**Background**

Terrace gardeners pot plants on a table, then want the same table clean for serving food. They need a potting table with a built-in basin that disappears under a flat worktop when it is not wanted. It will be sold in the middle of the market, so cost matters, but not ahead of years of outdoor use. A garden-furniture joinery will make 2,000 a year in batches. Its router works boards from one face at a time, and it has no plastics moulding tools.

**Goals**

- Basin of at least 15 litres, with a mouth of at least 350 x 280 mm and 40 mm of clear space beyond each end. It lifts out by hand, without tools.
- With the basin in use, at least 500 mm of worktop on each side of it, and no loose cover to put down elsewhere.
- Uncovering the basin takes one hand and no more than 40 N, wherever along the worktop's edge the user takes hold.
- With the basin covered, steps in the worktop are no more than 1 mm, and the cover cannot open by itself.
- Open storage below for 25 kg of tools and soil.

**Constraints**

- Covered: at most 1,350 x 600 mm. In use: at most 1,900 mm long. Worktop height 650 to 850 mm.
- Mass at most 35 kg. Two people will lift the empty table by the ends of its worktop.
- Covered, the worktop carries 50 kg spread out; the basin may be full of water at the same time.
- With the basin in use, 200 N pressing down 50 mm from the end of the worktop must not tip the table.
- With 50 kg on the worktop, a 100 N sideways push at its edge must neither tip the table nor loosen it.
- It stands outdoors in rain and wet soil. Nothing may rust or stain, and damp must not jam it.
- It ships knocked down, and the buyer assembles it with hand tools.

---

## What the brief asks of the structure

The covered table carries about 500 N on top, 190 N of full basin and 250 N below. Two other cases shape it more. The 200 N near the end of the open worktop tries to tip the table and lift the worktop off its frame. Lifting by the worktop's ends hangs the whole table from whatever joins top to frame.

## Uncovering the basin

| Choice | Options | Verdict |
|---|---|---|
| Cover | Lid hinged at the back | No worktop left beside the basin |
| | Two leaves folding out over the ends | 2,400 mm long on a 1,200 mm table; limit 1,900 |
| | One top sliding 525 mm one way | The end load gives 104 Nm against 112 Nm of restoring moment: almost tips |
| | **Two halves sliding 262.5 mm each** | 1,725 mm long, 600 mm of worktop on each side |
| Sliding face | Wood on wood | Needs wax, and swells and drags when wet |
| | **Acetal strip in a groove that opens downward** | Friction 0.2 to 0.3; the groove holds no soil |
| Basin | Half-size catering pan, 325 x 265 mm | Below the required mouth |
| | Full-size catering pan, 530 mm long | Leaves no clear space at its ends in a 525 mm opening |
| | **Own pan, 415 x 315 x 150 mm** | Fits, but needs its own dies |
| Frame | Fully glued | Cannot ship flat |
| | **Glued ends, bolted long rails** | Twelve bolts for the buyer |

The table is 1,200 x 520 x 760 mm covered. The two halves are alike, turned half a turn, so one set of jigs makes both.

## Keeping a sliding half on its rails

Each long side has two acetal strips, 565 x 30 x 8 mm, on top of apron and legs. The stiles (the long edge boards of the top) have grooves 33 x 7 mm, so the top runs 1 mm clear of the frame. Side play is 1 mm outside the strip and 2 mm inside, where a wet stile needs it.

Open, 315 mm of strip still guides each half. Pulled at its front edge, 260 mm off centre, a half jams only above a friction of 315 / (2 x 260) = 0.6. A half weighs about 4.5 kg, so it takes 9 to 13 N from the middle of its end and up to about 26 N from the front edge.

A runner under each stile has a lip that reaches 8 mm under the strip's inner edge, with 1.2 mm of play. The 200 N acts 235 mm outside the strip's end, and the lips hold 310 mm inside it: 200 x 235 / 310 / 2 = 76 N on each lip. The stile, 100 x 25 mm less its groove, has a section modulus of about 8,100 mm³. Even if one stile takes the whole load, 47,000 / 8,100 = 5.8 MPa, which is low for a hardwood.

The runners' ends meet the legs and stop each half at full travel.

## A flat joint in the middle

An 8 mm pin in each half enters a 9 mm hole in the other. A bought toggle latch under the front overhang draws the joint shut; its lever rests 16° past dead centre, so the bail's tension holds it closed.

The top slats are 103 mm wide with 2.75 mm gaps, room for 2.7% swelling. Only the batten beside the joint fixes them lengthwise. Their other ends float in the top rail, so a swelling rail cannot push them past the joint.

## Hanging the basin

The basin's rim rests on two side bearers, which sit on two cross bearers tenoned into the aprons. The cross bearers lie 25 mm below the rim's edge and leave its ends free for fingers. The moving battens pass 3 mm above the rim.

## Pieces and how they are made

Acacia suits outdoor use and the joinery's machines. Rusting steel stains it, so all metal is stainless.

| Pieces | Material | Process and what it asks |
|---|---|---|
| Legs, 60 x 50 mm; stiles | Oiled acacia | Moulded, sawn, routed, drilled in jigs; round-ended mortises |
| End aprons, end rails, top rails, battens, cross bearers | Oiled acacia | Tenoned lying flat; the cutter runs out into the tenon's edges so that shoulders close; top rails also recessed 1.5 mm for a warning plate |
| Long aprons, 100 x 20 mm; shelf rails, 30 x 25 mm | Oiled acacia | Mortised on the router, drilled in jigs; barrel nuts 25 mm from the ends |
| Slats, 15 mm thick | Oiled acacia | Sawn, tongued or notched, pilot drilled |
| Runners, side bearers | Oiled acacia | Sawn, drilled; runners rebated |
| Guide strips | Black acetal | Sawn from flat bar and drilled, so no mould; wide holes for growth in heat |
| Basin, 0.8 mm | 304 stainless | Laser-cut blank, drawn twice with an anneal between, rim turned down, polished; 5° walls and 40 mm corners |

Bought: latch and keeper, engraved warning plates, M6 x 90 bolts, barrel nuts, beech dowels, steel pins, screws and plastic glides.

## From joinery to terrace

1. Glue each end frame from two legs, an apron and a rail; screw on the glides.
2. Join the shelf rails with three battens, then fix the slats.
3. Glue up the top halves; fit slat screws, pins, runners and warning plates.
4. Fit the strips on the long aprons, join these with the cross bearers, add the side bearers, and slide the halves on from the ends. Fit the latch with the top face down.
5. The buyer sets the end frames on the dowels of shelf and upper frame, drops in the barrel nuts and tightens twelve bolts with a 4 mm key. The legs now trap the sliding halves.
6. Open the top, lower in the basin, close and latch.

## Check against the brief

| Target | Verdict |
|---|---|
| Covered size, length in use, height | Met: 1,200 x 520 mm, 1,725 mm, 760 mm |
| Basin | Met: about 17.5 litres, 415 x 315 mm, 40 mm clear beyond each end of the rim, lifts out |
| Worktop beside it, no loose cover | Met: 600 mm each side |
| 40 N to open | Met by calculation for sliding a half: up to about 26 N. The latch lever's force is to be tested. One hand is enough: the halves open in turn |
| Steps of 1 mm | To be tested: 0.5 mm at the pins, plus building error at the slats |
| Stays closed | Met: latch past centre |
| Storage, 25 kg | Met if the acacia is bought to class D30, which allows 30 x 0.5 / 1.3 = 11.5 MPa under lasting load outdoors: a single bag at the middle of one shelf rail gives 250 x 1,035 / 4 / 3,750 = 17 MPa in the rail alone, but about 6 MPa with the glued slat's help |
| Mass | Met: 29 to 31 kg, from 39 litres of acacia at 0.65 to 0.70 kg/l plus 3.4 kg of basin, strips and fittings |
| Lifting by the top | To be tested: 145 to 155 N on each lip |
| 50 kg on top with a full basin | Met: top slats 1.2 MPa, long aprons about 1.5 MPa, top battens about 3 MPa, against the same 11.5 MPa |
| 200 N near the open end | Met: 51 Nm against 146 Nm, with the other half shut |
| 100 N push, loaded | Does not tip: 76 Nm against 180 Nm. Loosening over years to be tested |
| Outdoors | No steel that rusts; jamming in damp to be tested. The beech dowels rot in the wet and must change to a durable wood. Staining by wet soil isn't shown: the oil must be chosen by trial |
| Knocked down, hand tools | Met: key and screwdriver |
| Mid-market cost | Not costed: basin dies, acacia and fittings must be priced for 2,000 a year before release |

These points stay open:

- About 475 N on the very end of an open half tips the empty table, so nobody may sit there. An engraved stainless plate near each end of the worktop, 120 x 20 mm and let in flush, says so. Its two screws sit on its middle line, so the rail can swell across it. The client has yet to say whether a warning is enough; if not, the feet must stand further out.
- Empty, the table also tips sideways at about 87 N. The brief sets its 100 N for the loaded table only; if the client wants it empty too, the frame needs a deeper stance.
- The halves slide so lightly that they may creep on slopes above 11°; the instructions must ask for level ground.
- The 1.2 mm under the strips lets a loaded end droop about 1 mm. Scatter in groove, rebate and strip can use up nearly all of it, so these depths need gauging.
- The latch's bail may come close to its 300 N rating if the keeper sits slightly too far off, so a jig must set its distance.
- The basin has no drain; full, it weighs about 20 kg and is better bailed first.

design.py (build123d, millimetres) builds the pieces and their assembly, and ends with product, the parts list, where each made piece names the folder of its shop programs. Its other words: bodies: what moves as one, the first standing still; joins: how the copies of a body hold; joints: a tree, each at 0 in the pose drawn; holds_by: the pair that keeps a setting, or hand, or load; flexible: thin and springy; stops: copies that meet at the end of a range; order: each copy with the way it comes from, and how far; show: about six seconds of the product at work; slack: loose by nature, but captive; carries: the load of its use; yearly: how many are made in a year; spec: the ratings, loads, sizes and flows of such a product; aside: pushed off its place meanwhile.

FILE: design.py
"""Potting table: an acacia frame with a slatted shelf, and a top that parts over a stainless basin."""
import math

from build123d import *

LENGTH, DEPTH, HEIGHT = 1200, 520, 760
STROKE = 262.5  # of each half: 1725 long when open
EASE = 1.5  # radius on the edges of the wood

# Tenons, routed with the board lying flat: width, thickness, length
FIT, ROOM = 0.2, 1  # mortise over tenon; room under the end of a tenon, dowel or screw
APRON_TENON, END_RAIL_TENON, TOP_RAIL_TENON = (42, 8, 25), (30, 8, 25), (70, 8, 25)
SLAT_TENON, BATTEN_TENON, BEARER_TENON = (70, 8, 18), (30, 6, 18), (30, 8, 12)  # each flush with one face
RELIEF_R = 3.5  # the cutter runs out into both edges of a tenon, so that its shoulders close

# Fasteners
BOLT_D, BOLT_L, BOLT_THREAD, BOLT_HOLE = 6, 90, 30, 7  # M6 connector bolt
BARREL_D, BARREL_L, BARREL_HOLE, BARREL_IN = 10, 12, 10.2, 25  # M6 barrel nut, and its place from the rail's end
DOWEL_D, DOWEL_L, GLUE_HOLE, SLIP_HOLE = 8, 30, 8.1, 8.4  # glued in the rail, dry in the leg
PIN_L, PIN_OUT, PIN_HOLE, PIN_MOUTH = 40, 14, 9, 13  # ISO 2338 pin; the mouth takes up the play of both halves
PIN_BORE = PIN_L - PIN_OUT + ROOM
BOLT_BORE, DOWEL_BORE = BARREL_IN + 10, DOWEL_L / 2 + ROOM
SCREW_D, SCREW_HOLE, SCREW_HEAD, PILOT = 3.5, 3.8, 7, 2.5  # countersunk wood screws
SHORT_SCREW, SLAT_SCREW, MID_SCREW, LONG_SCREW = 25, 30, 35, 45
WIDE_HOLE = 4.5  # lets a screw lean as a slat or a guide rail grows
LATCH_SCREW_D, LATCH_SCREW, LATCH_HOLE, LATCH_PILOT = 3, 16, 3.2, 2  # DIN 95 raised countersunk wood screws; DIN 97, with flat heads, in the warning plates
FOOT_D, FOOT_H = 22, 10
FOOT_RECESS = 3  # to its screw's head
FOOT_PILOT_DEPTH = FOOT_RECESS + SHORT_SCREW - FOOT_H + ROOM

# Slats and battens, alike in top and shelf
SLAT_T = 15
BATTEN_W, BATTEN_T, SLAT_SCREW_YS = 40, 18, (-22, 22)  # two screws across a slat keep it flat
BATTEN_TENON_Z, SLAT_PILOT_DEPTH = (BATTEN_T - BATTEN_TENON[1]) / 2, SLAT_SCREW - BATTEN_T + ROOM / 2

# Top
TOP_T, STILE_W, TOP_RAIL_W, TOP_SLAT_W = 25, 100, 100, 103
HALF, UNDER = LENGTH / 2, HEIGHT - TOP_T
PANEL_W, STILE_Y, TOP_RAIL_X = DEPTH - 2 * STILE_W, (DEPTH - STILE_W) / 2, HALF - TOP_RAIL_W / 2
TOP_GAP = (PANEL_W - 3 * TOP_SLAT_W) / 4  # room for wet slats to swell
TOP_SLAT_L, TOP_SLAT_YS = HALF - TOP_RAIL_W - TOP_GAP, [i * (TOP_SLAT_W + TOP_GAP) for i in (-1, 0, 1)]
TOP_BATTEN_X, PIN_Y = 50, 182
BATTEN_SCREW_YS = [y + dy for y in TOP_SLAT_YS for dy in SLAT_SCREW_YS]
SLAT_TONGUE = (SLAT_TENON[0] - ROOM, SLAT_TENON[1], SLAT_TENON[2] + TOP_GAP)  # the tenon with room to swell, and long enough to bridge the gap
SLAT_TENON_Z = (SLAT_TENON[1] - SLAT_T) / 2  # flush with the slat's underside
SLAT_MORTISE_Z = (TOP_T - SLAT_T) / 2 + SLAT_TENON_Z
BATTEN_MORTISE_Z = TOP_T / 2 - SLAT_T - BATTEN_TENON[1] / 2  # its tenon is flush with the batten's top

# Frame
FRAME_L, FRAME_D, LEG_W, LEG_D, APRON_H = 1155, 500, 60, 50, 100
FRAME_H = UNDER - 1  # the top rides on its guide rails, clear of the frame
LEG_H, LEG_X, LEG_Y = FRAME_H - FOOT_H, (FRAME_L - LEG_W) / 2, (FRAME_D - LEG_D) / 2
SPAN, END_SPAN = FRAME_L - 2 * LEG_W, FRAME_D - 2 * LEG_D
APRON_Z, BARREL_X = FRAME_H - APRON_H / 2, SPAN / 2 - BARREL_IN
APRON_T, APRON_BOLT_ZS = 20, (-32, 32)

# Shelf
SHELF_Z, SLAT_W, SLAT_GAP, RAIL_H = 185, 88, 2.5, 30
SLAT_YS = [i * (SLAT_W + SLAT_GAP) for i in range(-2, 3)]
SHELF_D, SHELF_UNDER = 2 * SLAT_YS[-1] + SLAT_W, SHELF_Z - SLAT_T
RAIL_T, END_RAIL_H, END_RAIL_T = 25, 40, 20
RAIL_Y, RAIL_Z, END_RAIL_Z = (SHELF_D - RAIL_T) / 2, SHELF_UNDER - RAIL_H / 2, SHELF_UNDER - END_RAIL_H / 2
RAIL_BOLT_Z, RAIL_DOWEL_Z = END_RAIL_Z - RAIL_Z, 7  # the bolt also pins the end rail's tenon
NOTCH_PLAY, NOTCH_R = 1, 3  # round the legs
NOTCH_X, NOTCH_Y = SPAN / 2 - NOTCH_PLAY, SLAT_YS[-1] - END_SPAN / 2 + NOTCH_PLAY
BATTEN_XS = (-450, 0, 450)
BATTEN_L, BATTEN_Z = SHELF_D - 2 * RAIL_T, SHELF_UNDER - BATTEN_T / 2
SHELF_MORTISE_Z = BATTEN_Z - BATTEN_TENON_Z - RAIL_Z  # its tenon is flush with the batten's underside
SHELF_SCREW_YS = [y + dy for y in SLAT_YS for dy in SLAT_SCREW_YS][1:-1]  # the shelf's outer edges are glued on the rails

# Joints in a leg, from the middle of its foot end
LEG_MORTISES = [(APRON_Z - FOOT_H, APRON_TENON), (END_RAIL_Z - FOOT_H, END_RAIL_TENON)]
LEG_BOLTS = [(0, APRON_Z + z - FOOT_H) for z in APRON_BOLT_ZS] + [(LEG_Y - RAIL_Y, END_RAIL_Z - FOOT_H)]
LEG_DOWELS = [(0, APRON_Z - FOOT_H), (LEG_Y - RAIL_Y, RAIL_Z + RAIL_DOWEL_Z - FOOT_H)]

# Slides: acetal guide rails lie on aprons and legs; the stiles' grooves ride on them, and the runners hook under their inner edges
GUIDE_L, GUIDE_W, GUIDE_T, GUIDE_Y = 565, 30, 8, 219
GUIDE_X, GUIDE_TOP = (FRAME_L - GUIDE_L) / 2, FRAME_H + GUIDE_T
GUIDE_SCREW_XS, GUIDE_SCREW_Y, GUIDE_SINK = range(65, 466, 100), 223, 0.5  # their heads lie under the running face
GUIDE_PILOT_DEPTH = GUIDE_SINK + MID_SCREW - GUIDE_T + ROOM
PLAY, SWELL, LIFT = 1, 1, 1.2  # outside a guide rail; so much more inside it, for wet stiles; under it
GROOVE_L, GROOVE_W, GROOVE_H = FRAME_L / 2 + 2 * PLAY, GUIDE_W + 2 * PLAY + SWELL, GUIDE_TOP - UNDER  # its end centres the shut top
GROOVE_Y, GROOVE_R = GUIDE_Y - SWELL / 2, 3
RUNNER_L, RUNNER_W, RUNNER_H, RUNNER_Y, LIP_W = 250, 30, 25, 197, 10
RUNNER_X, RUNNER_Z = SPAN / 2 - STROKE - RUNNER_L / 2, UNDER - RUNNER_H / 2  # its end meets the leg and stops the open half
RUNNER_SCREW_XS, RUNNER_SCREW_Y, LIP_DROP = (-95, 0, 95), 193, UNDER - FRAME_H + LIFT

# Basin: the long sides of its rim lie on the side bearers; the bearers lie lower, and leave the ends of the rim free for fingers
BOWL_L, BOWL_TAPER, BOWL_CORNER, BOWL_BOTTOM_R = 415, 5, 40, 16
BOWL_W, BOWL_H, RIM_TOP = 315, 150, 724
SHEET, RIM, RIM_R, BOWL_PLAY = 0.8, 15, 4, 2.5
SKIRT, SKIRT_R = 6, 3  # the rim's edge is turned down, as on a catering pan
SIDE_BEARER_L, SIDE_BEARER_W, SIDE_BEARER_H, BEARER_W, BEARER_H = 510, 18, 25, 40, 25
SIDE_BEARER_Y, SEAT_Z = (BOWL_W + SIDE_BEARER_W) / 2 + BOWL_PLAY, RIM_TOP - SKIRT
BEARER_L, BEARER_X, BEARER_Z = 2 * LEG_Y - APRON_T, (BOWL_L + BEARER_W) / 2, SEAT_Z - SIDE_BEARER_H - BEARER_H / 2
BEARER_TENON_Z = (BEARER_TENON[1] - BEARER_H) / 2

# Toggle latch: x from its rivet toward the keeper, z away from the wood
LATCH_X, LATCH_Y, LATCH_T, PLATE_T = 7, 248, 1, 1.5  # rivet from the joint, middle from the table's middle, sheet of lever and plates
LEVER_NOSE, LEVER_KNEE, LEVER_TAIL, RIVET_D, RIVET_Z = 5, -27, (-40, 6), 2.5, 7.5
WIRE, BAIL_PIVOT, BAIL_END, KEEPER_SCREW_X = 1.6, (-7, 7), (16, 4), 30  # shut, the lever is 16 degrees past centre
LEVER_W, BAIL_W, BAIL_R, HOOK_W = 12, 18, 2.5, 10  # the bail is a spring, being wider than lever and hook
PRELOAD = 0.4  # the hook stretches the shut bail so far, and half as much again at dead centre
BASE_SCREW_XS, KEEPER_SCREW_YS = (-8, -22), (-4.5, 4.5)
LATCH_PILOTS = [(LATCH_X - x, LATCH_Y - STILE_Y) for x in BASE_SCREW_XS]  # the halves are alike: the pilots at the back stay empty
KEEPER_PILOTS = [(KEEPER_SCREW_X - LATCH_X, STILE_Y - LATCH_Y + y) for y in KEEPER_SCREW_YS]

# Warning plates: flush in the top rails, where somebody might sit; screwed on their middle line, so that the wood can swell across them
WARNING_L, WARNING_W, WARNING_R, WARNING_PLAY = 120, 20, 4, 0.5  # play all round, for dry wood
WARNING_X, WARNING_SCREW_YS = HALF - 20, (-50, 50)

ENDS = (-1, 1)
UP, DOWN = (Align.CENTER, Align.CENTER, Align.MIN), (Align.CENTER, Align.CENTER, Align.MAX)


def facing(normal, *points):
    """Places on a face, for holes that go in against its normal."""
    return Locations(*[Plane(point, z_dir=normal).location for point in points])


def mortise_for(tenon):
    """Length, width and depth; the round ends wedge the tenon's corners."""
    return tenon[0] + tenon[1] - 1, tenon[1] + FIT, tenon[2] + ROOM


def slots(size, side, *points, rotation=0):
    """Round-ended slots along x, to be cut from the face that looks toward side * y."""
    with BuildPart() as cutter:
        with BuildSketch(*[Plane(point, x_dir=(1, 0, 0), z_dir=(0, side, 0)) for point in points]):
            SlotOverall(size[0], size[1], rotation=rotation)
        extrude(amount=-size[2])
    return cutter.part


def board(length, width, height):
    """Moulded stock along x, with eased edges."""
    with BuildPart() as stock:
        with BuildSketch(Plane.YZ):
            RectangleRounded(width, height, EASE)
        extrude(amount=length / 2, both=True)
    return stock.part


def tenoned(length, width, height, tenon, z=0, ends=ENDS):
    """A board with a tenon beyond each of these ends."""
    wide, thick, long = tenon
    with BuildPart() as rail:
        add(board(length, width, height))
        with BuildSketch(Plane.XY.offset(z)):
            with Locations(*[(end * (length + long) / 2, 0) for end in ends]):
                Rectangle(long, wide)
            with Locations(*[(end * (length / 2 + RELIEF_R), side * wide / 2) for end in ends for side in ENDS]):
                Circle(RELIEF_R, mode=Mode.SUBTRACT)
        extrude(amount=thick / 2, both=True)
    return rail.part


def batten(length, tenon_z, screw_ys):
    """It ties the slats, which are screwed to it from below."""
    with BuildPart() as bar:
        add(tenoned(length, BATTEN_W, BATTEN_T, BATTEN_TENON, tenon_z))
        with facing((0, 0, -1), *[(y, 0, -BATTEN_T / 2) for y in screw_ys]):
            CounterSinkHole(WIDE_HOLE / 2, SCREW_HEAD / 2, counter_sink_angle=90)
    return bar.part


def shelf_slat(screw_ys):
    with BuildPart() as slat:
        add(board(FRAME_L, SLAT_W, SLAT_T))
        with facing((0, 0, -1), *[(x, y, -SLAT_T / 2) for x in BATTEN_XS for y in screw_ys]):
            Hole(PILOT / 2, SLAT_PILOT_DEPTH)
    return slat.part


def bolted(thickness, height, bolt_zs, dowel_z):
    """A long rail, bored at both ends for bolts, barrel nuts and a dowel; +y is its inner face."""
    with BuildPart() as rail:
        add(board(SPAN, thickness, height))
        for end in ENDS:
            with facing((end, 0, 0), *[(end * SPAN / 2, 0, z) for z in bolt_zs]):
                Hole(BOLT_HOLE / 2, BOLT_BORE)
            with facing((end, 0, 0), (end * SPAN / 2, 0, dowel_z)):
                Hole(GLUE_HOLE / 2, DOWEL_BORE)
            with facing((0, 1, 0), *[(end * BARREL_X, thickness / 2, z) for z in bolt_zs]):
                Hole(BARREL_HOLE / 2, (thickness + BARREL_L) / 2)
    return rail.part


def leg(hand):
    """The end rails lie toward +y, the long rails toward hand * x."""
    with BuildPart() as post:
        with BuildSketch():
            RectangleRounded(LEG_W, LEG_D, EASE)
        extrude(amount=LEG_H)
        for z, tenon in LEG_MORTISES:
            add(slots(mortise_for(tenon), 1, (0, LEG_D / 2, z), rotation=90), mode=Mode.SUBTRACT)
        with facing((hand, 0, 0), *[(hand * LEG_W / 2, y, z) for y, z in LEG_BOLTS]):
            Hole(BOLT_HOLE / 2)
        with facing((hand, 0, 0), *[(hand * LEG_W / 2, y, z) for y, z in LEG_DOWELS]):
            Hole(SLIP_HOLE / 2, DOWEL_BORE)
        with facing((0, 0, -1), (0, 0, 0)):
            Hole(PILOT / 2, FOOT_PILOT_DEPTH)
    return post.part


def stile(side, pilots):
    """From the centre joint along x; its outer edge lies toward side * y."""
    with BuildPart() as bar:
        Box(HALF, STILE_W, TOP_T, align=(Align.MIN, Align.CENTER, Align.CENTER))
        inner = bar.faces().sort_by(Axis.Y, reverse=side < 0)[0]
        fillet(bar.edges() - inner.edges(), EASE)
        add(slots(mortise_for(TOP_RAIL_TENON), -side, (TOP_RAIL_X, -side * STILE_W / 2, 0)), mode=Mode.SUBTRACT)
        add(slots(mortise_for(BATTEN_TENON), -side, (TOP_BATTEN_X, -side * STILE_W / 2, BATTEN_MORTISE_Z)), mode=Mode.SUBTRACT)
        with BuildSketch(Plane.XY.offset(-TOP_T / 2)), Locations((0, side * (GROOVE_Y - STILE_Y))):
            RectangleRounded(2 * GROOVE_L, GROOVE_W, GROOVE_R)
        extrude(amount=GROOVE_H, mode=Mode.SUBTRACT)
        with facing((0, 0, -1), *[(RUNNER_X + x, side * (RUNNER_SCREW_Y - STILE_Y), -TOP_T / 2) for x in RUNNER_SCREW_XS]):
            Hole(PILOT / 2, LONG_SCREW - RUNNER_H + ROOM)
        with facing((0, 0, -1), *[(x, y, -TOP_T / 2) for x, y in pilots]):
            Hole(LATCH_PILOT / 2, LATCH_SCREW)
    return bar.part


def make_left_leg():
    return leg(1)


def make_right_leg():
    return leg(-1)


def make_end_apron():
    return tenoned(END_SPAN, APRON_H, APRON_T, APRON_TENON)


def make_end_rail():
    with BuildPart() as rail:
        add(tenoned(END_SPAN, END_RAIL_H, END_RAIL_T, END_RAIL_TENON))
        with Locations(*[(end * RAIL_Y, 0, 0) for end in ENDS]):
            Hole(BOLT_HOLE / 2)
    return rail.part


def make_long_apron():
    with BuildPart() as apron:
        add(bolted(APRON_T, APRON_H, APRON_BOLT_ZS, 0))
        add(slots(mortise_for(BEARER_TENON), 1, *[(end * BEARER_X, APRON_T / 2, BEARER_Z + BEARER_TENON_Z - APRON_Z) for end in ENDS]), mode=Mode.SUBTRACT)
        with Locations(*[(end * x, LEG_Y - GUIDE_SCREW_Y, APRON_H / 2) for end in ENDS for x in GUIDE_SCREW_XS]):
            Hole(PILOT / 2, GUIDE_PILOT_DEPTH)
    return apron.part


def make_shelf_rail():
    with BuildPart() as rail:
        add(bolted(RAIL_T, RAIL_H, [RAIL_BOLT_Z], RAIL_DOWEL_Z))
        add(slots(mortise_for(BATTEN_TENON), 1, *[(x, RAIL_T / 2, SHELF_MORTISE_Z) for x in BATTEN_XS]), mode=Mode.SUBTRACT)
    return rail.part


def make_shelf_batten():
    return batten(BATTEN_L, -BATTEN_TENON_Z, SHELF_SCREW_YS)


def make_shelf_slat():
    return shelf_slat(SLAT_SCREW_YS)


def make_notched_slat():
    with BuildPart() as slat:
        add(shelf_slat(SLAT_SCREW_YS[1:]))
        with BuildSketch(), Locations(*[(end * (NOTCH_X + LEG_W), NOTCH_Y - LEG_D / 2) for end in ENDS]):
            RectangleRounded(2 * LEG_W, LEG_D, NOTCH_R)
        extrude(amount=SLAT_T, both=True, mode=Mode.SUBTRACT)
    return slat.part


def make_guide_rail():
    """Countersunk on both faces, so that it serves either hand."""
    with BuildPart() as guide:
        Box(GUIDE_L, GUIDE_W, GUIDE_T)
        for side in ENDS:
            with facing((0, 0, side), *[(x - GUIDE_X, GUIDE_SCREW_Y - GUIDE_Y, side * GUIDE_T / 2) for x in GUIDE_SCREW_XS]):
                CounterSinkHole(WIDE_HOLE / 2, SCREW_HEAD / 2 + GUIDE_SINK, counter_sink_angle=90)
    return guide.part


def make_bearer():
    with BuildPart() as bearer:
        add(tenoned(BEARER_L, BEARER_W, BEARER_H, BEARER_TENON, BEARER_TENON_Z))
        with Locations(*[(end * SIDE_BEARER_Y, 0, BEARER_H / 2) for end in ENDS]):
            Hole(PILOT / 2, LONG_SCREW - SIDE_BEARER_H + ROOM)
    return bearer.part


def make_side_bearer():
    with BuildPart() as bearer:
        add(board(SIDE_BEARER_L, SIDE_BEARER_W, SIDE_BEARER_H))
        with Locations(*[(end * BEARER_X, 0, SIDE_BEARER_H / 2) for end in ENDS]):
            CounterSinkHole(SCREW_HOLE / 2, SCREW_HEAD / 2, counter_sink_angle=90)
    return bearer.part


def make_runner():
    """Its lip lies toward -y."""
    with BuildPart() as runner:
        add(board(RUNNER_L, RUNNER_W, RUNNER_H))
        with Locations((0, -RUNNER_W / 2, RUNNER_H / 2)):
            Box(RUNNER_L, 2 * LIP_W, LIP_DROP, align=DOWN, mode=Mode.SUBTRACT)
        with facing((0, 0, -1), *[(x, RUNNER_Y - RUNNER_SCREW_Y, -RUNNER_H / 2) for x in RUNNER_SCREW_XS]):
            CounterSinkHole(SCREW_HOLE / 2, SCREW_HEAD / 2, counter_sink_angle=90)
    return runner.part


def make_latch_stile():
    with BuildPart() as bar:
        add(stile(1, LATCH_PILOTS))
        with facing((-1, 0, 0), (0, PIN_Y - STILE_Y, 0)):
            Hole(GLUE_HOLE / 2, PIN_BORE)
    return bar.part


def make_keeper_stile():
    with BuildPart() as bar:
        add(stile(-1, KEEPER_PILOTS))
        with facing((-1, 0, 0), (0, STILE_Y - PIN_Y, 0)):
            CounterSinkHole(PIN_HOLE / 2, PIN_MOUTH / 2, PIN_OUT + 2 * ROOM, counter_sink_angle=90)
    return bar.part


def make_top_rail():
    """The slats lie toward +y, the warning plate near the other edge."""
    with BuildPart() as rail:
        add(tenoned(PANEL_W, TOP_RAIL_W, TOP_T, TOP_RAIL_TENON))
        add(slots(mortise_for(SLAT_TENON), 1, *[(y, TOP_RAIL_W / 2, SLAT_MORTISE_Z) for y in TOP_SLAT_YS]), mode=Mode.SUBTRACT)
        with BuildSketch(Plane.XY.offset(TOP_T / 2)), Locations((0, TOP_RAIL_X - WARNING_X)):
            RectangleRounded(WARNING_L + 2 * WARNING_PLAY, WARNING_W + 2 * WARNING_PLAY, WARNING_R + WARNING_PLAY)
        extrude(amount=-PLATE_T, mode=Mode.SUBTRACT)
        with Locations(*[(y, TOP_RAIL_X - WARNING_X, TOP_T / 2 - PLATE_T) for y in WARNING_SCREW_YS]):
            Hole(LATCH_PILOT / 2, LATCH_SCREW)
    return rail.part


def make_top_slat():
    """Its tongue floats dry in the top rail, toward +x; the batten alone sets it, so its end stays flush at the joint in any weather."""
    with BuildPart() as slat:
        add(tenoned(TOP_SLAT_L, TOP_SLAT_W, SLAT_T, SLAT_TONGUE, SLAT_TENON_Z, ends=[1]))
        with facing((0, 0, -1), *[(TOP_BATTEN_X - TOP_SLAT_L / 2, y, -SLAT_T / 2) for y in SLAT_SCREW_YS]):
            Hole(PILOT / 2, SLAT_PILOT_DEPTH)
    return slat.part


def make_top_batten():
    return batten(PANEL_W, BATTEN_TENON_Z, BATTEN_SCREW_YS)


def basin_form(inset):
    """The outside (inset 0) or the inside (inset SHEET) of the pan, under a plate; the rim's underside is z = 0."""
    rim = RIM - SHEET + inset
    with BuildPart() as form:
        with Locations((0, 0, SHEET - SKIRT + inset)):
            Box(BOWL_L + 3 * BOWL_H, BOWL_W + 3 * BOWL_H, 40, align=UP)
        with BuildSketch(Plane.XY.offset(inset)):
            RectangleRounded(BOWL_L + 2 * rim, BOWL_W + 2 * rim, BOWL_CORNER + rim)
        extrude(amount=-SKIRT, mode=Mode.SUBTRACT)
        with BuildSketch(Plane.XY.offset(inset)):
            RectangleRounded(BOWL_L, BOWL_W, BOWL_CORNER)
            offset(amount=-inset * math.tan(math.radians(90 - BOWL_TAPER) / 2))
        extrude(amount=BOWL_H - SHEET, dir=(0, 0, -1), taper=BOWL_TAPER)
        fillet(form.edges().group_by(Axis.Z)[0], BOWL_BOTTOM_R - inset)
        fillet(form.faces().filter_by(Plane.XY).sort_by(Axis.Z)[2].inner_wires()[0].edges(), RIM_R + inset)
        fillet(form.faces().filter_by(Plane.XY).sort_by(Axis.Z)[2].outer_wire().edges(), SKIRT_R + inset)
    return form.part


def make_basin():
    with BuildPart() as basin:
        with BuildSketch(Plane.XY.offset(2 * SHEET)):
            RectangleRounded(BOWL_L + 2 * RIM, BOWL_W + 2 * RIM, BOWL_CORNER + RIM)
        extrude(amount=-2 * BOWL_H)
        add(basin_form(0), mode=Mode.INTERSECT)
        add(basin_form(SHEET), mode=Mode.SUBTRACT)
    return basin.part

# Bought parts
def make_latch_base():
    """A strip with two ears that carry the lever's rivet."""
    wide, ear = LEVER_W - 2 * LATCH_T - 0.4, 2.5
    with BuildPart() as base:
        with BuildSketch(Plane.XZ):
            with Locations((0, RIVET_Z)):
                Circle(ear)
            Rectangle(2 * ear, RIVET_Z, align=(Align.CENTER, Align.MIN))
        extrude(amount=wide / 2, both=True)
        Box(2 * ear, wide - 2 * PLATE_T, 2 * RIVET_Z, align=UP, mode=Mode.SUBTRACT)
        with Locations((ear, 0, 0)):
            Box(2 * ear - LEVER_KNEE, wide, PLATE_T, align=(Align.MAX, Align.CENTER, Align.MIN))
        with Locations(*[(x, 0, PLATE_T) for x in BASE_SCREW_XS]):
            CounterSinkHole(LATCH_HOLE / 2, LATCH_SCREW_D, counter_sink_angle=90)
        with facing((0, 1, 0), (0, 0, RIVET_Z)):
            Cylinder(RIVET_D / 2, LEVER_W + 1)
        with facing((0, 1, 0), *[(0, side * (LEVER_W / 2 + 0.4), RIVET_Z) for side in ENDS]):
            Cylinder(2, 0.6)
    return base.part

def make_latch_lever():
    """A channel that slopes down to its stop on the base, and ends in a flared finger tab."""
    top, knee = RIVET_Z + LEVER_NOSE, PLATE_T + LATCH_T
    with BuildPart() as lever:
        with BuildSketch(Plane.XZ):
            with Locations((0, RIVET_Z)):
                Circle(LEVER_NOSE)
            with Locations((LEVER_KNEE, knee)):
                Circle(LATCH_T)
            make_hull()
        extrude(amount=LEVER_W / 2, both=True)
        with BuildSketch(Plane.XZ):
            Polygon((LEVER_KNEE, 0), (top, 0), (top, top), (-1.5, top), (-1.5, top - 1.3), (LEVER_KNEE, knee), align=None)
        extrude(amount=LEVER_W / 2 - LATCH_T, both=True, mode=Mode.SUBTRACT)
        with BuildSketch(Plane.XZ):
            with BuildLine():
                TangentArc((LEVER_KNEE, knee + 0.4), LEVER_TAIL, tangent=(-1, 0))
            trace(line_width=LATCH_T)
        extrude(amount=LEVER_W / 2, both=True)
        with facing((0, 1, 0), (0, 0, RIVET_Z)):
            Hole(RIVET_D / 2 + 0.05)
        with facing((0, 1, 0), (BAIL_PIVOT[0], 0, BAIL_PIVOT[1])):
            Hole(WIRE / 2 + 0.05)
    return lever.part


def make_latch_bail():
    """A loop of spring wire, at its free length; its ends turn in through the lever's flanges."""
    (x0, z0), (x1, z1), y, tip = BAIL_PIVOT, BAIL_END, BAIL_W / 2, WIRE / 2
    with BuildPart() as bail:
        with BuildLine():
            path = FilletPolyline((x0, -tip, z0), (x0, -y, z0), (x1, -y, z1), (x1, y, z1), (x0, y, z0), (x0, tip, z0), radius=BAIL_R)
        with BuildSketch(Plane((x0, -tip, z0), z_dir=(0, 1, 0))):
            Circle(WIRE / 2)
        sweep(path=path)
    return bail.part


def make_keeper():
    """In the latch's coordinates: the hook stands inside the bail, square to its pull, and curls over its end."""
    pull = (Vector(BAIL_END) - Vector(BAIL_PIVOT)).normalized()
    seat, rise = Vector(BAIL_END) - pull * ((WIRE + PLATE_T) / 2 - PRELOAD), pull.rotate(Axis.Z, 90)
    root = seat - rise * (seat.Y - PLATE_T / 2)
    with BuildPart() as keeper:
        with BuildSketch(Plane.XZ):
            with BuildLine():
                Line(root, seat)
                JernArc(seat, rise, 4, -65)
            trace(line_width=PLATE_T)
        extrude(amount=HOOK_W / 2, both=True)
        with BuildSketch(), Locations((root.X - PLATE_T, 0)):
            RectangleRounded(KEEPER_SCREW_X + 7 - root.X, 18, 2, align=(Align.MIN, Align.CENTER))
        extrude(amount=PLATE_T)
        with Locations(*[(KEEPER_SCREW_X, y, PLATE_T) for y in KEEPER_SCREW_YS]):
            CounterSinkHole(LATCH_HOLE / 2, LATCH_SCREW_D, counter_sink_angle=90)
    return keeper.part


def make_warning_plate():
    with BuildPart() as plate:
        with BuildSketch():
            RectangleRounded(WARNING_L, WARNING_W, WARNING_R)
        extrude(amount=PLATE_T)
        with Locations(*[(y, 0, PLATE_T) for y in WARNING_SCREW_YS]):
            CounterSinkHole(LATCH_HOLE / 2, LATCH_SCREW_D, counter_sink_angle=90)
    return plate.part


def make_bolt():
    with BuildPart() as bolt:
        Cylinder(14.5 / 2, 2, align=UP)
        chamfer(bolt.edges().sort_by(Axis.Z)[-1], 0.9, 1.6)
        Cylinder(5.3 / 2, BOLT_L - BOLT_THREAD, align=DOWN)
        with Locations((0, 0, -BOLT_L)):
            Cylinder(BOLT_D / 2, BOLT_THREAD, align=UP)
        with BuildSketch(Plane.XY.offset(2)):
            RegularPolygon(4 / 2, 6, major_radius=False)
        extrude(amount=-2.6, mode=Mode.SUBTRACT)
    return bolt.part


def make_barrel_nut():
    """The thread runs along x; the slot faces +z."""
    with BuildPart() as barrel:
        Cylinder(BARREL_D / 2, BARREL_L)
        with facing((1, 0, 0), (0, 0, 0)):
            Hole(BOLT_D / 2)
        with Locations((0, 0, BARREL_L / 2)):
            Box(BARREL_D, 1.5, 1.5, align=DOWN, mode=Mode.SUBTRACT)
    return barrel.part


def make_dowel():
    with BuildPart() as dowel:
        Cylinder(DOWEL_D / 2, DOWEL_L)
        chamfer(dowel.edges().filter_by(GeomType.CIRCLE), 1)
        with PolarLocations(DOWEL_D / 2, 16, start_angle=180 / 16):  # the flutes let glue and air out
            Cylinder(0.4, DOWEL_L, mode=Mode.SUBTRACT)
    return dowel.part


def make_pin():
    with BuildPart() as pin:
        Cylinder(DOWEL_D / 2, PIN_L, align=UP)
        chamfer(pin.edges().filter_by(GeomType.CIRCLE), 0.8)
    return pin.part


def make_foot():
    with BuildPart() as foot:
        Cone(FOOT_D / 2 - 1, FOOT_D / 2, FOOT_H, align=UP)
        fillet(foot.edges().sort_by(Axis.Z)[0], 2)
        with facing((0, 0, -1), (0, 0, FOOT_RECESS)):
            CounterSinkHole(SCREW_HOLE / 2, SCREW_HEAD / 2, counter_sink_angle=90)
    return foot.part


def make_screw(length, d=SCREW_D):
    r = d / 2
    with BuildPart() as screw:
        with BuildSketch(Plane.XZ):
            Polygon((0, 0), (0, -length), (0.15, -length), (r, 2.4 * r - length), (r, -r), (d, 0), align=None)
        revolve(axis=Axis.Z)
    return screw.part


def make_latch_screw():
    d = LATCH_SCREW_D
    with BuildPart() as screw:
        with BuildSketch(Plane.XZ):  # the raised head
            with BuildLine():
                TangentArc((0, d / 4), (d, 0), tangent=(1, 0))
                Polyline((d, 0), (0, 0), (0, d / 4))
            make_face()
        revolve(axis=Axis.Z)
        add(make_screw(LATCH_SCREW, d))
    return screw.part


def pair(part, *places):
    """Copies at these places, then as many again half a turn round the table's middle."""
    return [Rot(0, 0, turn) * place * part for turn in (0, 180) for place in places]


if __name__ == "__main__":
    across, on_edge, below, along = Rot(0, 0, 90), Rot(90, 0, 0), Rot(180, 0, 0), Rot(0, 90, 0)
    top_z, slat_z, batten_under = HEIGHT - TOP_T / 2, SHELF_Z - SLAT_T / 2, HEIGHT - SLAT_T - BATTEN_T
    bolt_lines = [(y - LEG_Y, z + FOOT_H) for y, z in LEG_BOLTS]
    latch = Pos(-LATCH_X, -LATCH_Y, UNDER) * below
    short_screw, slat_screw, mid_screw, long_screw = map(make_screw, (SHORT_SCREW, SLAT_SCREW, MID_SCREW, LONG_SCREW))
    latch_screw, middle_slat, shelf_batten, guide_z = make_latch_screw(), make_shelf_slat(), make_shelf_batten(), FRAME_H + GUIDE_T / 2
    assembly = Compound(children=[
        *pair(make_left_leg(), Pos(-LEG_X, -LEG_Y, FOOT_H)),  # Left leg
        *pair(make_right_leg(), Pos(LEG_X, -LEG_Y, FOOT_H)),  # Right leg
        *pair(make_end_apron(), Pos(LEG_X, 0, APRON_Z) * across * on_edge),  # End apron
        *pair(make_end_rail(), Pos(LEG_X, 0, END_RAIL_Z) * across * on_edge),  # End rail
        *pair(make_foot(), *[Pos(LEG_X, s * LEG_Y, 0) for s in ENDS]),  # Foot
        *pair(short_screw, *[Pos(LEG_X, s * LEG_Y, FOOT_RECESS) * below for s in ENDS]),  # Foot screw
        *pair(make_long_apron(), Pos(0, -LEG_Y, APRON_Z)),  # Long apron
        *pair(make_guide_rail(), Pos(GUIDE_X, -GUIDE_Y, guide_z) * below, Pos(-GUIDE_X, -GUIDE_Y, guide_z) * Rot(0, 0, 180)),  # Guide rail
        *pair(mid_screw, *[Pos(e * x, -GUIDE_SCREW_Y, GUIDE_TOP - GUIDE_SINK) for e in ENDS for x in GUIDE_SCREW_XS]),  # Guide screw
        *pair(make_bearer(), Pos(BEARER_X, 0, BEARER_Z) * across),  # Bearer
        *pair(make_side_bearer(), Pos(0, -SIDE_BEARER_Y, SEAT_Z - SIDE_BEARER_H / 2)),  # Side bearer
        *pair(long_screw, *[Pos(e * BEARER_X, -SIDE_BEARER_Y, SEAT_Z) for e in ENDS]),  # Bearer screw
        Pos(0, 0, RIM_TOP - SHEET) * make_basin(),  # Basin-1
        *pair(make_shelf_rail(), Pos(0, -RAIL_Y, RAIL_Z)),  # Shelf rail
        *[Pos(x, 0, BATTEN_Z) * across * shelf_batten for x in BATTEN_XS],  # Shelf batten
        *[Pos(0, y, slat_z) * middle_slat for y in SLAT_YS[1:-1]],  # Shelf slat
        *pair(make_notched_slat(), Pos(0, SLAT_YS[0], slat_z)),  # Notched slat
        *[Pos(x, y, SHELF_UNDER - BATTEN_T) * below * slat_screw for x in BATTEN_XS for y in SHELF_SCREW_YS],  # Shelf screw
        *pair(make_dowel(), *[Pos(e * SPAN / 2, y - LEG_Y, z + FOOT_H) * along for y, z in LEG_DOWELS for e in ENDS]),  # Dowel
        *pair(make_barrel_nut(), *[Pos(e * BARREL_X, y, z) * on_edge * below for y, z in bolt_lines for e in ENDS]),  # Barrel nut
        *pair(make_bolt(), *[Pos(FRAME_L / 2, s * y, z) * along for y, z in bolt_lines for s in ENDS]),  # Bolt
        *pair(make_latch_stile(), Pos(0, STILE_Y, top_z)),  # Latch stile
        *pair(make_keeper_stile(), Pos(0, -STILE_Y, top_z)),  # Keeper stile
        *pair(make_top_rail(), Pos(TOP_RAIL_X, 0, top_z) * across),  # Top rail
        *pair(make_warning_plate(), Pos(WARNING_X, 0, HEIGHT - PLATE_T) * across),  # Warning plate
        *pair(make_screw(LATCH_SCREW, LATCH_SCREW_D), *[Pos(WARNING_X, y, HEIGHT) for y in WARNING_SCREW_YS]),  # Warning screw
        *pair(make_top_slat(), *[Pos(TOP_SLAT_L / 2, y, HEIGHT - SLAT_T / 2) for y in TOP_SLAT_YS]),  # Top slat
        *pair(make_top_batten(), Pos(TOP_BATTEN_X, 0, batten_under + BATTEN_T / 2) * across),  # Top batten
        *pair(slat_screw, *[Pos(TOP_BATTEN_X, y, batten_under) * below for y in BATTEN_SCREW_YS]),  # Slat screw
        *pair(make_pin(), Pos(-PIN_OUT, PIN_Y, top_z) * along),  # Alignment pin
        *pair(make_runner(), Pos(RUNNER_X, -RUNNER_Y, RUNNER_Z), Pos(RUNNER_X, RUNNER_Y, RUNNER_Z) * Rot(0, 0, 180)),  # Runner
        *pair(long_screw, *[Pos(RUNNER_X + x, s * RUNNER_SCREW_Y, UNDER - RUNNER_H) * below for s in ENDS for x in RUNNER_SCREW_XS]),  # Runner screw
        latch * make_latch_base(),  # Latch base-1
        latch * make_latch_lever(),  # Latch lever-1
        latch * make_latch_bail(),  # Latch bail-1
        *[latch * Pos(x, 0, PLATE_T) * latch_screw for x in BASE_SCREW_XS],  # Latch screw
        latch * make_keeper(),  # Keeper-1
        *[latch * Pos(KEEPER_SCREW_X, y, PLATE_T) * latch_screw for y in KEEPER_SCREW_YS],  # Keeper screw
    ])


def copies(name, count, k=1):
    """So many copies of a name: the first lot (k = 1) or the second (k = 2)."""
    return [f"{name}-{count * (k - 1) + n + 1}" for n in range(count)]


def put(names, x=0, y=0, z=0):
    """A step of assembly, from this far away along one axis."""
    travel = abs(x + y + z)
    return {"put": names, "from": [x / travel, y / travel, z / travel], "travel": travel}


def hooked(lever):
    """The latch with its lever lifted so far, and the end of its bail still level with the hook's seat."""
    pivot, bail = Vector(0, RIVET_Z) + (Vector(BAIL_PIVOT) - Vector(0, RIVET_Z)).rotate(Axis.Z, -lever), Vector(BAIL_END) - Vector(BAIL_PIVOT)
    tilt = math.asin((BAIL_END[1] - pivot.Y) / bail.length) - math.asin(bail.Y / bail.length)
    return {"lever": lever, "bail": round(lever + math.degrees(tilt))}


LEVER_SWING, UNLATCHED = 163, {"lever": 90, "bail": 187}  # until the lever has folded back; lever and bail hang down
HALVES = {1: "right half", 2: "left half"}
SHELF_SLATS = copies("Shelf slat", 3) + copies("Notched slat", 2)
LATCH = ["Latch base-1", "Latch lever-1", "Latch bail-1"]
WOOD = ["Left leg", "Right leg", "End apron", "End rail", "Long apron", "Bearer", "Side bearer", "Shelf rail", "Shelf batten",
        "Shelf slat", "Notched slat", "Latch stile", "Keeper stile", "Top rail", "Top slat", "Top batten", "Runner"]
SCREWS = {"Foot screw": SHORT_SCREW, "Slat screw": SLAT_SCREW, "Shelf screw": SLAT_SCREW, "Guide screw": MID_SCREW,
          "Runner screw": LONG_SCREW, "Bearer screw": LONG_SCREW}
STAINLESS = {"material": "stainless steel 304", "finish": "stainless steel"}
TOGGLE = {"bought": "toggle latch 57 x 20, spring wire bail, stainless steel, 300 N", **STAINLESS}

bodies, joins, joints, stops, groups, top_open = {"frame": ["Left leg-1"], "lever": ["Latch lever-1"], "bail": ["Latch bail-1"]}, [], [], [], [], {}
fittings = {1: ["Keeper-1", *copies("Keeper screw", 2)], 2: ["Latch base-1", *copies("Latch screw", 2)]}
for k, other, s in ((1, 2, 1), (2, 1, -1)):  # right and front, then left and back
    half, legs, rails = HALVES[k], [f"Right leg-{k}", f"Left leg-{other}"], [f"End apron-{k}", f"End rail-{k}"]
    stiles, panel, slats = [f"Latch stile-{k}", f"Keeper stile-{k}"], [f"Top rail-{k}", f"Top batten-{k}"], copies("Top slat", 3, k)
    dowels, runners, pin = copies("Dowel", 4, k), copies("Runner", 2, k), [f"Alignment pin-{k}"]
    warning = [f"Warning plate-{k}", *copies("Warning screw", 2, k)]
    bodies[half] = [*stiles, *panel, *slats, *pin, *copies("Slat screw", 6, k), *runners, *copies("Runner screw", 6, k), *warning, *fittings[k]]
    top_open |= {copy: [s * STROKE, 0, 0] for copy in bodies[half] + (LATCH if k == 2 else [])}
    glued = [(legs, rails), (stiles, panel), (stiles[:1], pin + runners[1:]), (stiles[1:], runners[:1]),
             ([f"Long apron-{k}"], dowels[:2] + copies("Bearer", 2)),
             ([f"Shelf rail-{k}"], [*dowels[2:], *copies("Shelf batten", 3), f"Notched slat-{k}"])]
    joins += [[a, b, "glue"] for these, those in glued for a in these for b in those] + [["Basin-1", f"Side bearer-{k}", "rests"]]
    joints += [{"name": half, "type": "slide", "on": "frame", "moves": half, "at": [s * GUIDE_X, 0, GUIDE_TOP], "axis": [s, 0, 0],
                "range": [0, STROKE], "after": UNLATCHED}]
    stops += [{"joint": half, "at": STROKE, "between": [runners[0], legs[0]]},
              {"joint": half, "at": 0, "between": [stiles[0], f"Keeper stile-{other}"]}]
    groups += [
        {"group": f"end {k}", "steps": [{"put": legs[:1]}, put(rails, y=s * 40), put(legs[1:], y=s * 40),
                                        put(copies("Foot", 2, k), z=-20), put(copies("Foot screw", 2, k), z=-40)]},
        {"group": f"side {k}", "steps": [{"put": [f"Long apron-{k}"]}, put(dowels[:1], x=-s * 20), put(dowels[1:2], x=s * 20),
                                         put(copies("Guide rail", 2, k), z=20), put(copies("Guide screw", 10, k), z=40)]},
        {"group": f"rail {k}", "steps": [{"put": [f"Shelf rail-{k}"]}, put(dowels[2:3], x=-s * 20), put(dowels[3:], x=s * 20)]},
        {"group": f"top {k}", "steps": [{"put": panel[:1]}, put(slats, x=-s * 30), put(panel[1:], z=-20), put(stiles[:1], y=s * 40),
                                        put(stiles[1:], y=-s * 40), put(copies("Slat screw", 6, k), z=-40), put(pin, x=-s * 30),
                                        put(runners, z=-20), put(copies("Runner screw", 6, k), z=-60),
                                        put(warning[:1], z=20), put(warning[1:], z=40)]}]

product = {
    "name": "Potting table with parting top and hidden basin",
    "yearly": 2000,
    "pieces": {
        **{name: {"folder": name.lower().replace(" ", "_"), "material": "acacia", "finish": "acacia"} for name in WOOD},
        "Guide rail": {"folder": "guide_rail", "material": "acetal (POM)", "finish": "black plastic"},
        "Basin": {"folder": "basin", **STAINLESS},
        "Latch base": {**TOGGLE, "grams": 5}, "Latch lever": {**TOGGLE, "grams": 7},
        "Latch bail": {**TOGGLE, "material": "stainless spring steel 301", "flexible": True, "grams": 1.2},
        "Keeper": {"bought": "catch plate for toggle latch, 18 wide, countersunk, stainless steel, 400 N", **STAINLESS, "grams": 5},
        "Bolt": {"bought": "furniture connector bolt M6 x 90, 4 mm hex socket, stainless steel", **STAINLESS, "grams": 17.5,
                 "threads": [{"male": True, "d": BOLT_D, "pitch": 1, "from": [0, 0, -BOLT_L], "to": [0, 0, BOLT_THREAD - BOLT_L]}]},
        "Barrel nut": {"bought": "cross dowel barrel nut M6, 10 x 12, slotted, stainless steel", **STAINLESS, "grams": 5.5,
                       "threads": [{"male": False, "d": BOLT_D, "pitch": 1, "from": [-BARREL_D / 2, 0, 0], "to": [BARREL_D / 2, 0, 0]}]},
        "Foot": {"bought": "screw-on furniture glide 22 x 10, polyethylene, 80 kg", "material": "HDPE", "finish": "#3a1f17 plastic", "grams": 3},
        "Dowel": {"bought": "wood dowel 8 x 30, beech, fluted", "material": "beech", "finish": "beech", "grams": 1},
        "Alignment pin": {"bought": f"ISO2338 {DOWEL_D}x{PIN_L}", **STAINLESS},
        "Warning plate": {"bought": "plate 120 x 20 x 1.5, stainless steel, engraved DO NOT SIT HERE: TABLE TIPS", **STAINLESS, "grams": 28},
        **{name: {"bought": f"WOOD {SCREW_D}x{length}", **STAINLESS} for name, length in SCREWS.items()},
        **{name: {"bought": f"{kind}, 3 x 16, stainless steel", **STAINLESS, "grams": 0.8,
                  "threads": [{"male": True, "d": LATCH_SCREW_D, "pitch": -1.35, "from": [0, 0, -PLATE_T], "to": [0, 0, -LATCH_SCREW]}]}
           for name, kind in (("Latch screw", "raised countersunk wood screw DIN 95"), ("Keeper screw", "raised countersunk wood screw DIN 95"),
                              ("Warning screw", "countersunk wood screw DIN 97"))},
    },
    "bodies": bodies, "joins": joins,  # glue: waterproof wood glue, and epoxy on the steel pins
    "joints": [*joints,
               {"name": "lever", "type": "hinge", "on": HALVES[2], "moves": "lever", "at": [-LATCH_X, -LATCH_Y, UNDER - RIVET_Z],
                "axis": [0, -1, 0], "range": [0, LEVER_SWING], "holds_by": ["Latch bail-1", "Keeper-1"]},
               {"name": "bail", "type": "hinge", "on": "lever", "moves": "bail", "at": [BAIL_PIVOT[0] - LATCH_X, -LATCH_Y, UNDER - BAIL_PIVOT[1]],
                "axis": [0, 1, 0], "slack": True}],
    "stops": [*stops, *[{"joint": "lever", "at": at, "between": ["Latch lever-1", "Latch base-1"]} for at in (0, LEVER_SWING)]],
    "order": [  # latch and legs are fitted with the top lying face down
        *groups,
        {"group": "shelf", "steps": [{"put": ["@rail 1"]}, put(copies("Shelf batten", 3), y=30), put(["@rail 2"], y=30),
                                     put(SHELF_SLATS, z=20), put(copies("Shelf screw", 24), z=-40)]},
        {"group": "upper frame", "steps": [
            {"put": ["@side 1"]}, put(copies("Bearer", 2), y=20), put(["@side 2"], y=20),
            put(copies("Side bearer", 2), z=50), put(copies("Bearer screw", 4), z=60), put(["@top 1"], x=HALF), put(["@top 2"], x=-HALF),
            put(["Keeper-1"], z=-120), put(copies("Keeper screw", 2), z=-120),
            {"put": LATCH, "path": [[5, 0, 0], [0, 0, -120]]}, put(copies("Latch screw", 2), z=-120)]},
        {"put": ["@upper frame"]}, put(["@end 1"], x=100), put(["@shelf"], x=-80), put(["@end 2"], x=-100),
        *[{"put": copies("Barrel nut", 6, k), "path": [[0, s * 30, 0], [0, 0, -110], [0, -s * 100, 0]]} for k, s in ((1, 1), (2, -1))],
        put(copies("Bolt", 6, 1), x=130), put(copies("Bolt", 6, 2), x=-130), {**put(["Basin-1"], z=200), "aside": top_open}],
    "show": [*[{"move": move, "seconds": 0.4} for move in (hooked(45), hooked(90), UNLATCHED)],
             *[{"move": {half: x for half in HALVES.values()}, "seconds": 2} for x in (STROKE, 0)],
             *[{"move": hooked(lever), "seconds": 0.3} for lever in (90, 45, 0)]],
    "carries": [{"on": copies("Top slat", 6) + copies("Latch stile", 2) + copies("Keeper stile", 2), "newtons": 500},
                {"on": ["Basin-1"], "newtons": 170}, {"on": SHELF_SLATS, "newtons": 250}],
    "spec": {"size": [LENGTH, DEPTH, HEIGHT], "grams": 29000,
             "work": [{"drive": half, "by": "hand", "out": half, "travel": STROKE} for half in HALVES.values()],
             "loads": [{"on": "Top rail-1", "newtons": 200, "way": [0, 0, -1], "at": [TOP_RAIL_X, 0, HEIGHT]}]},
}
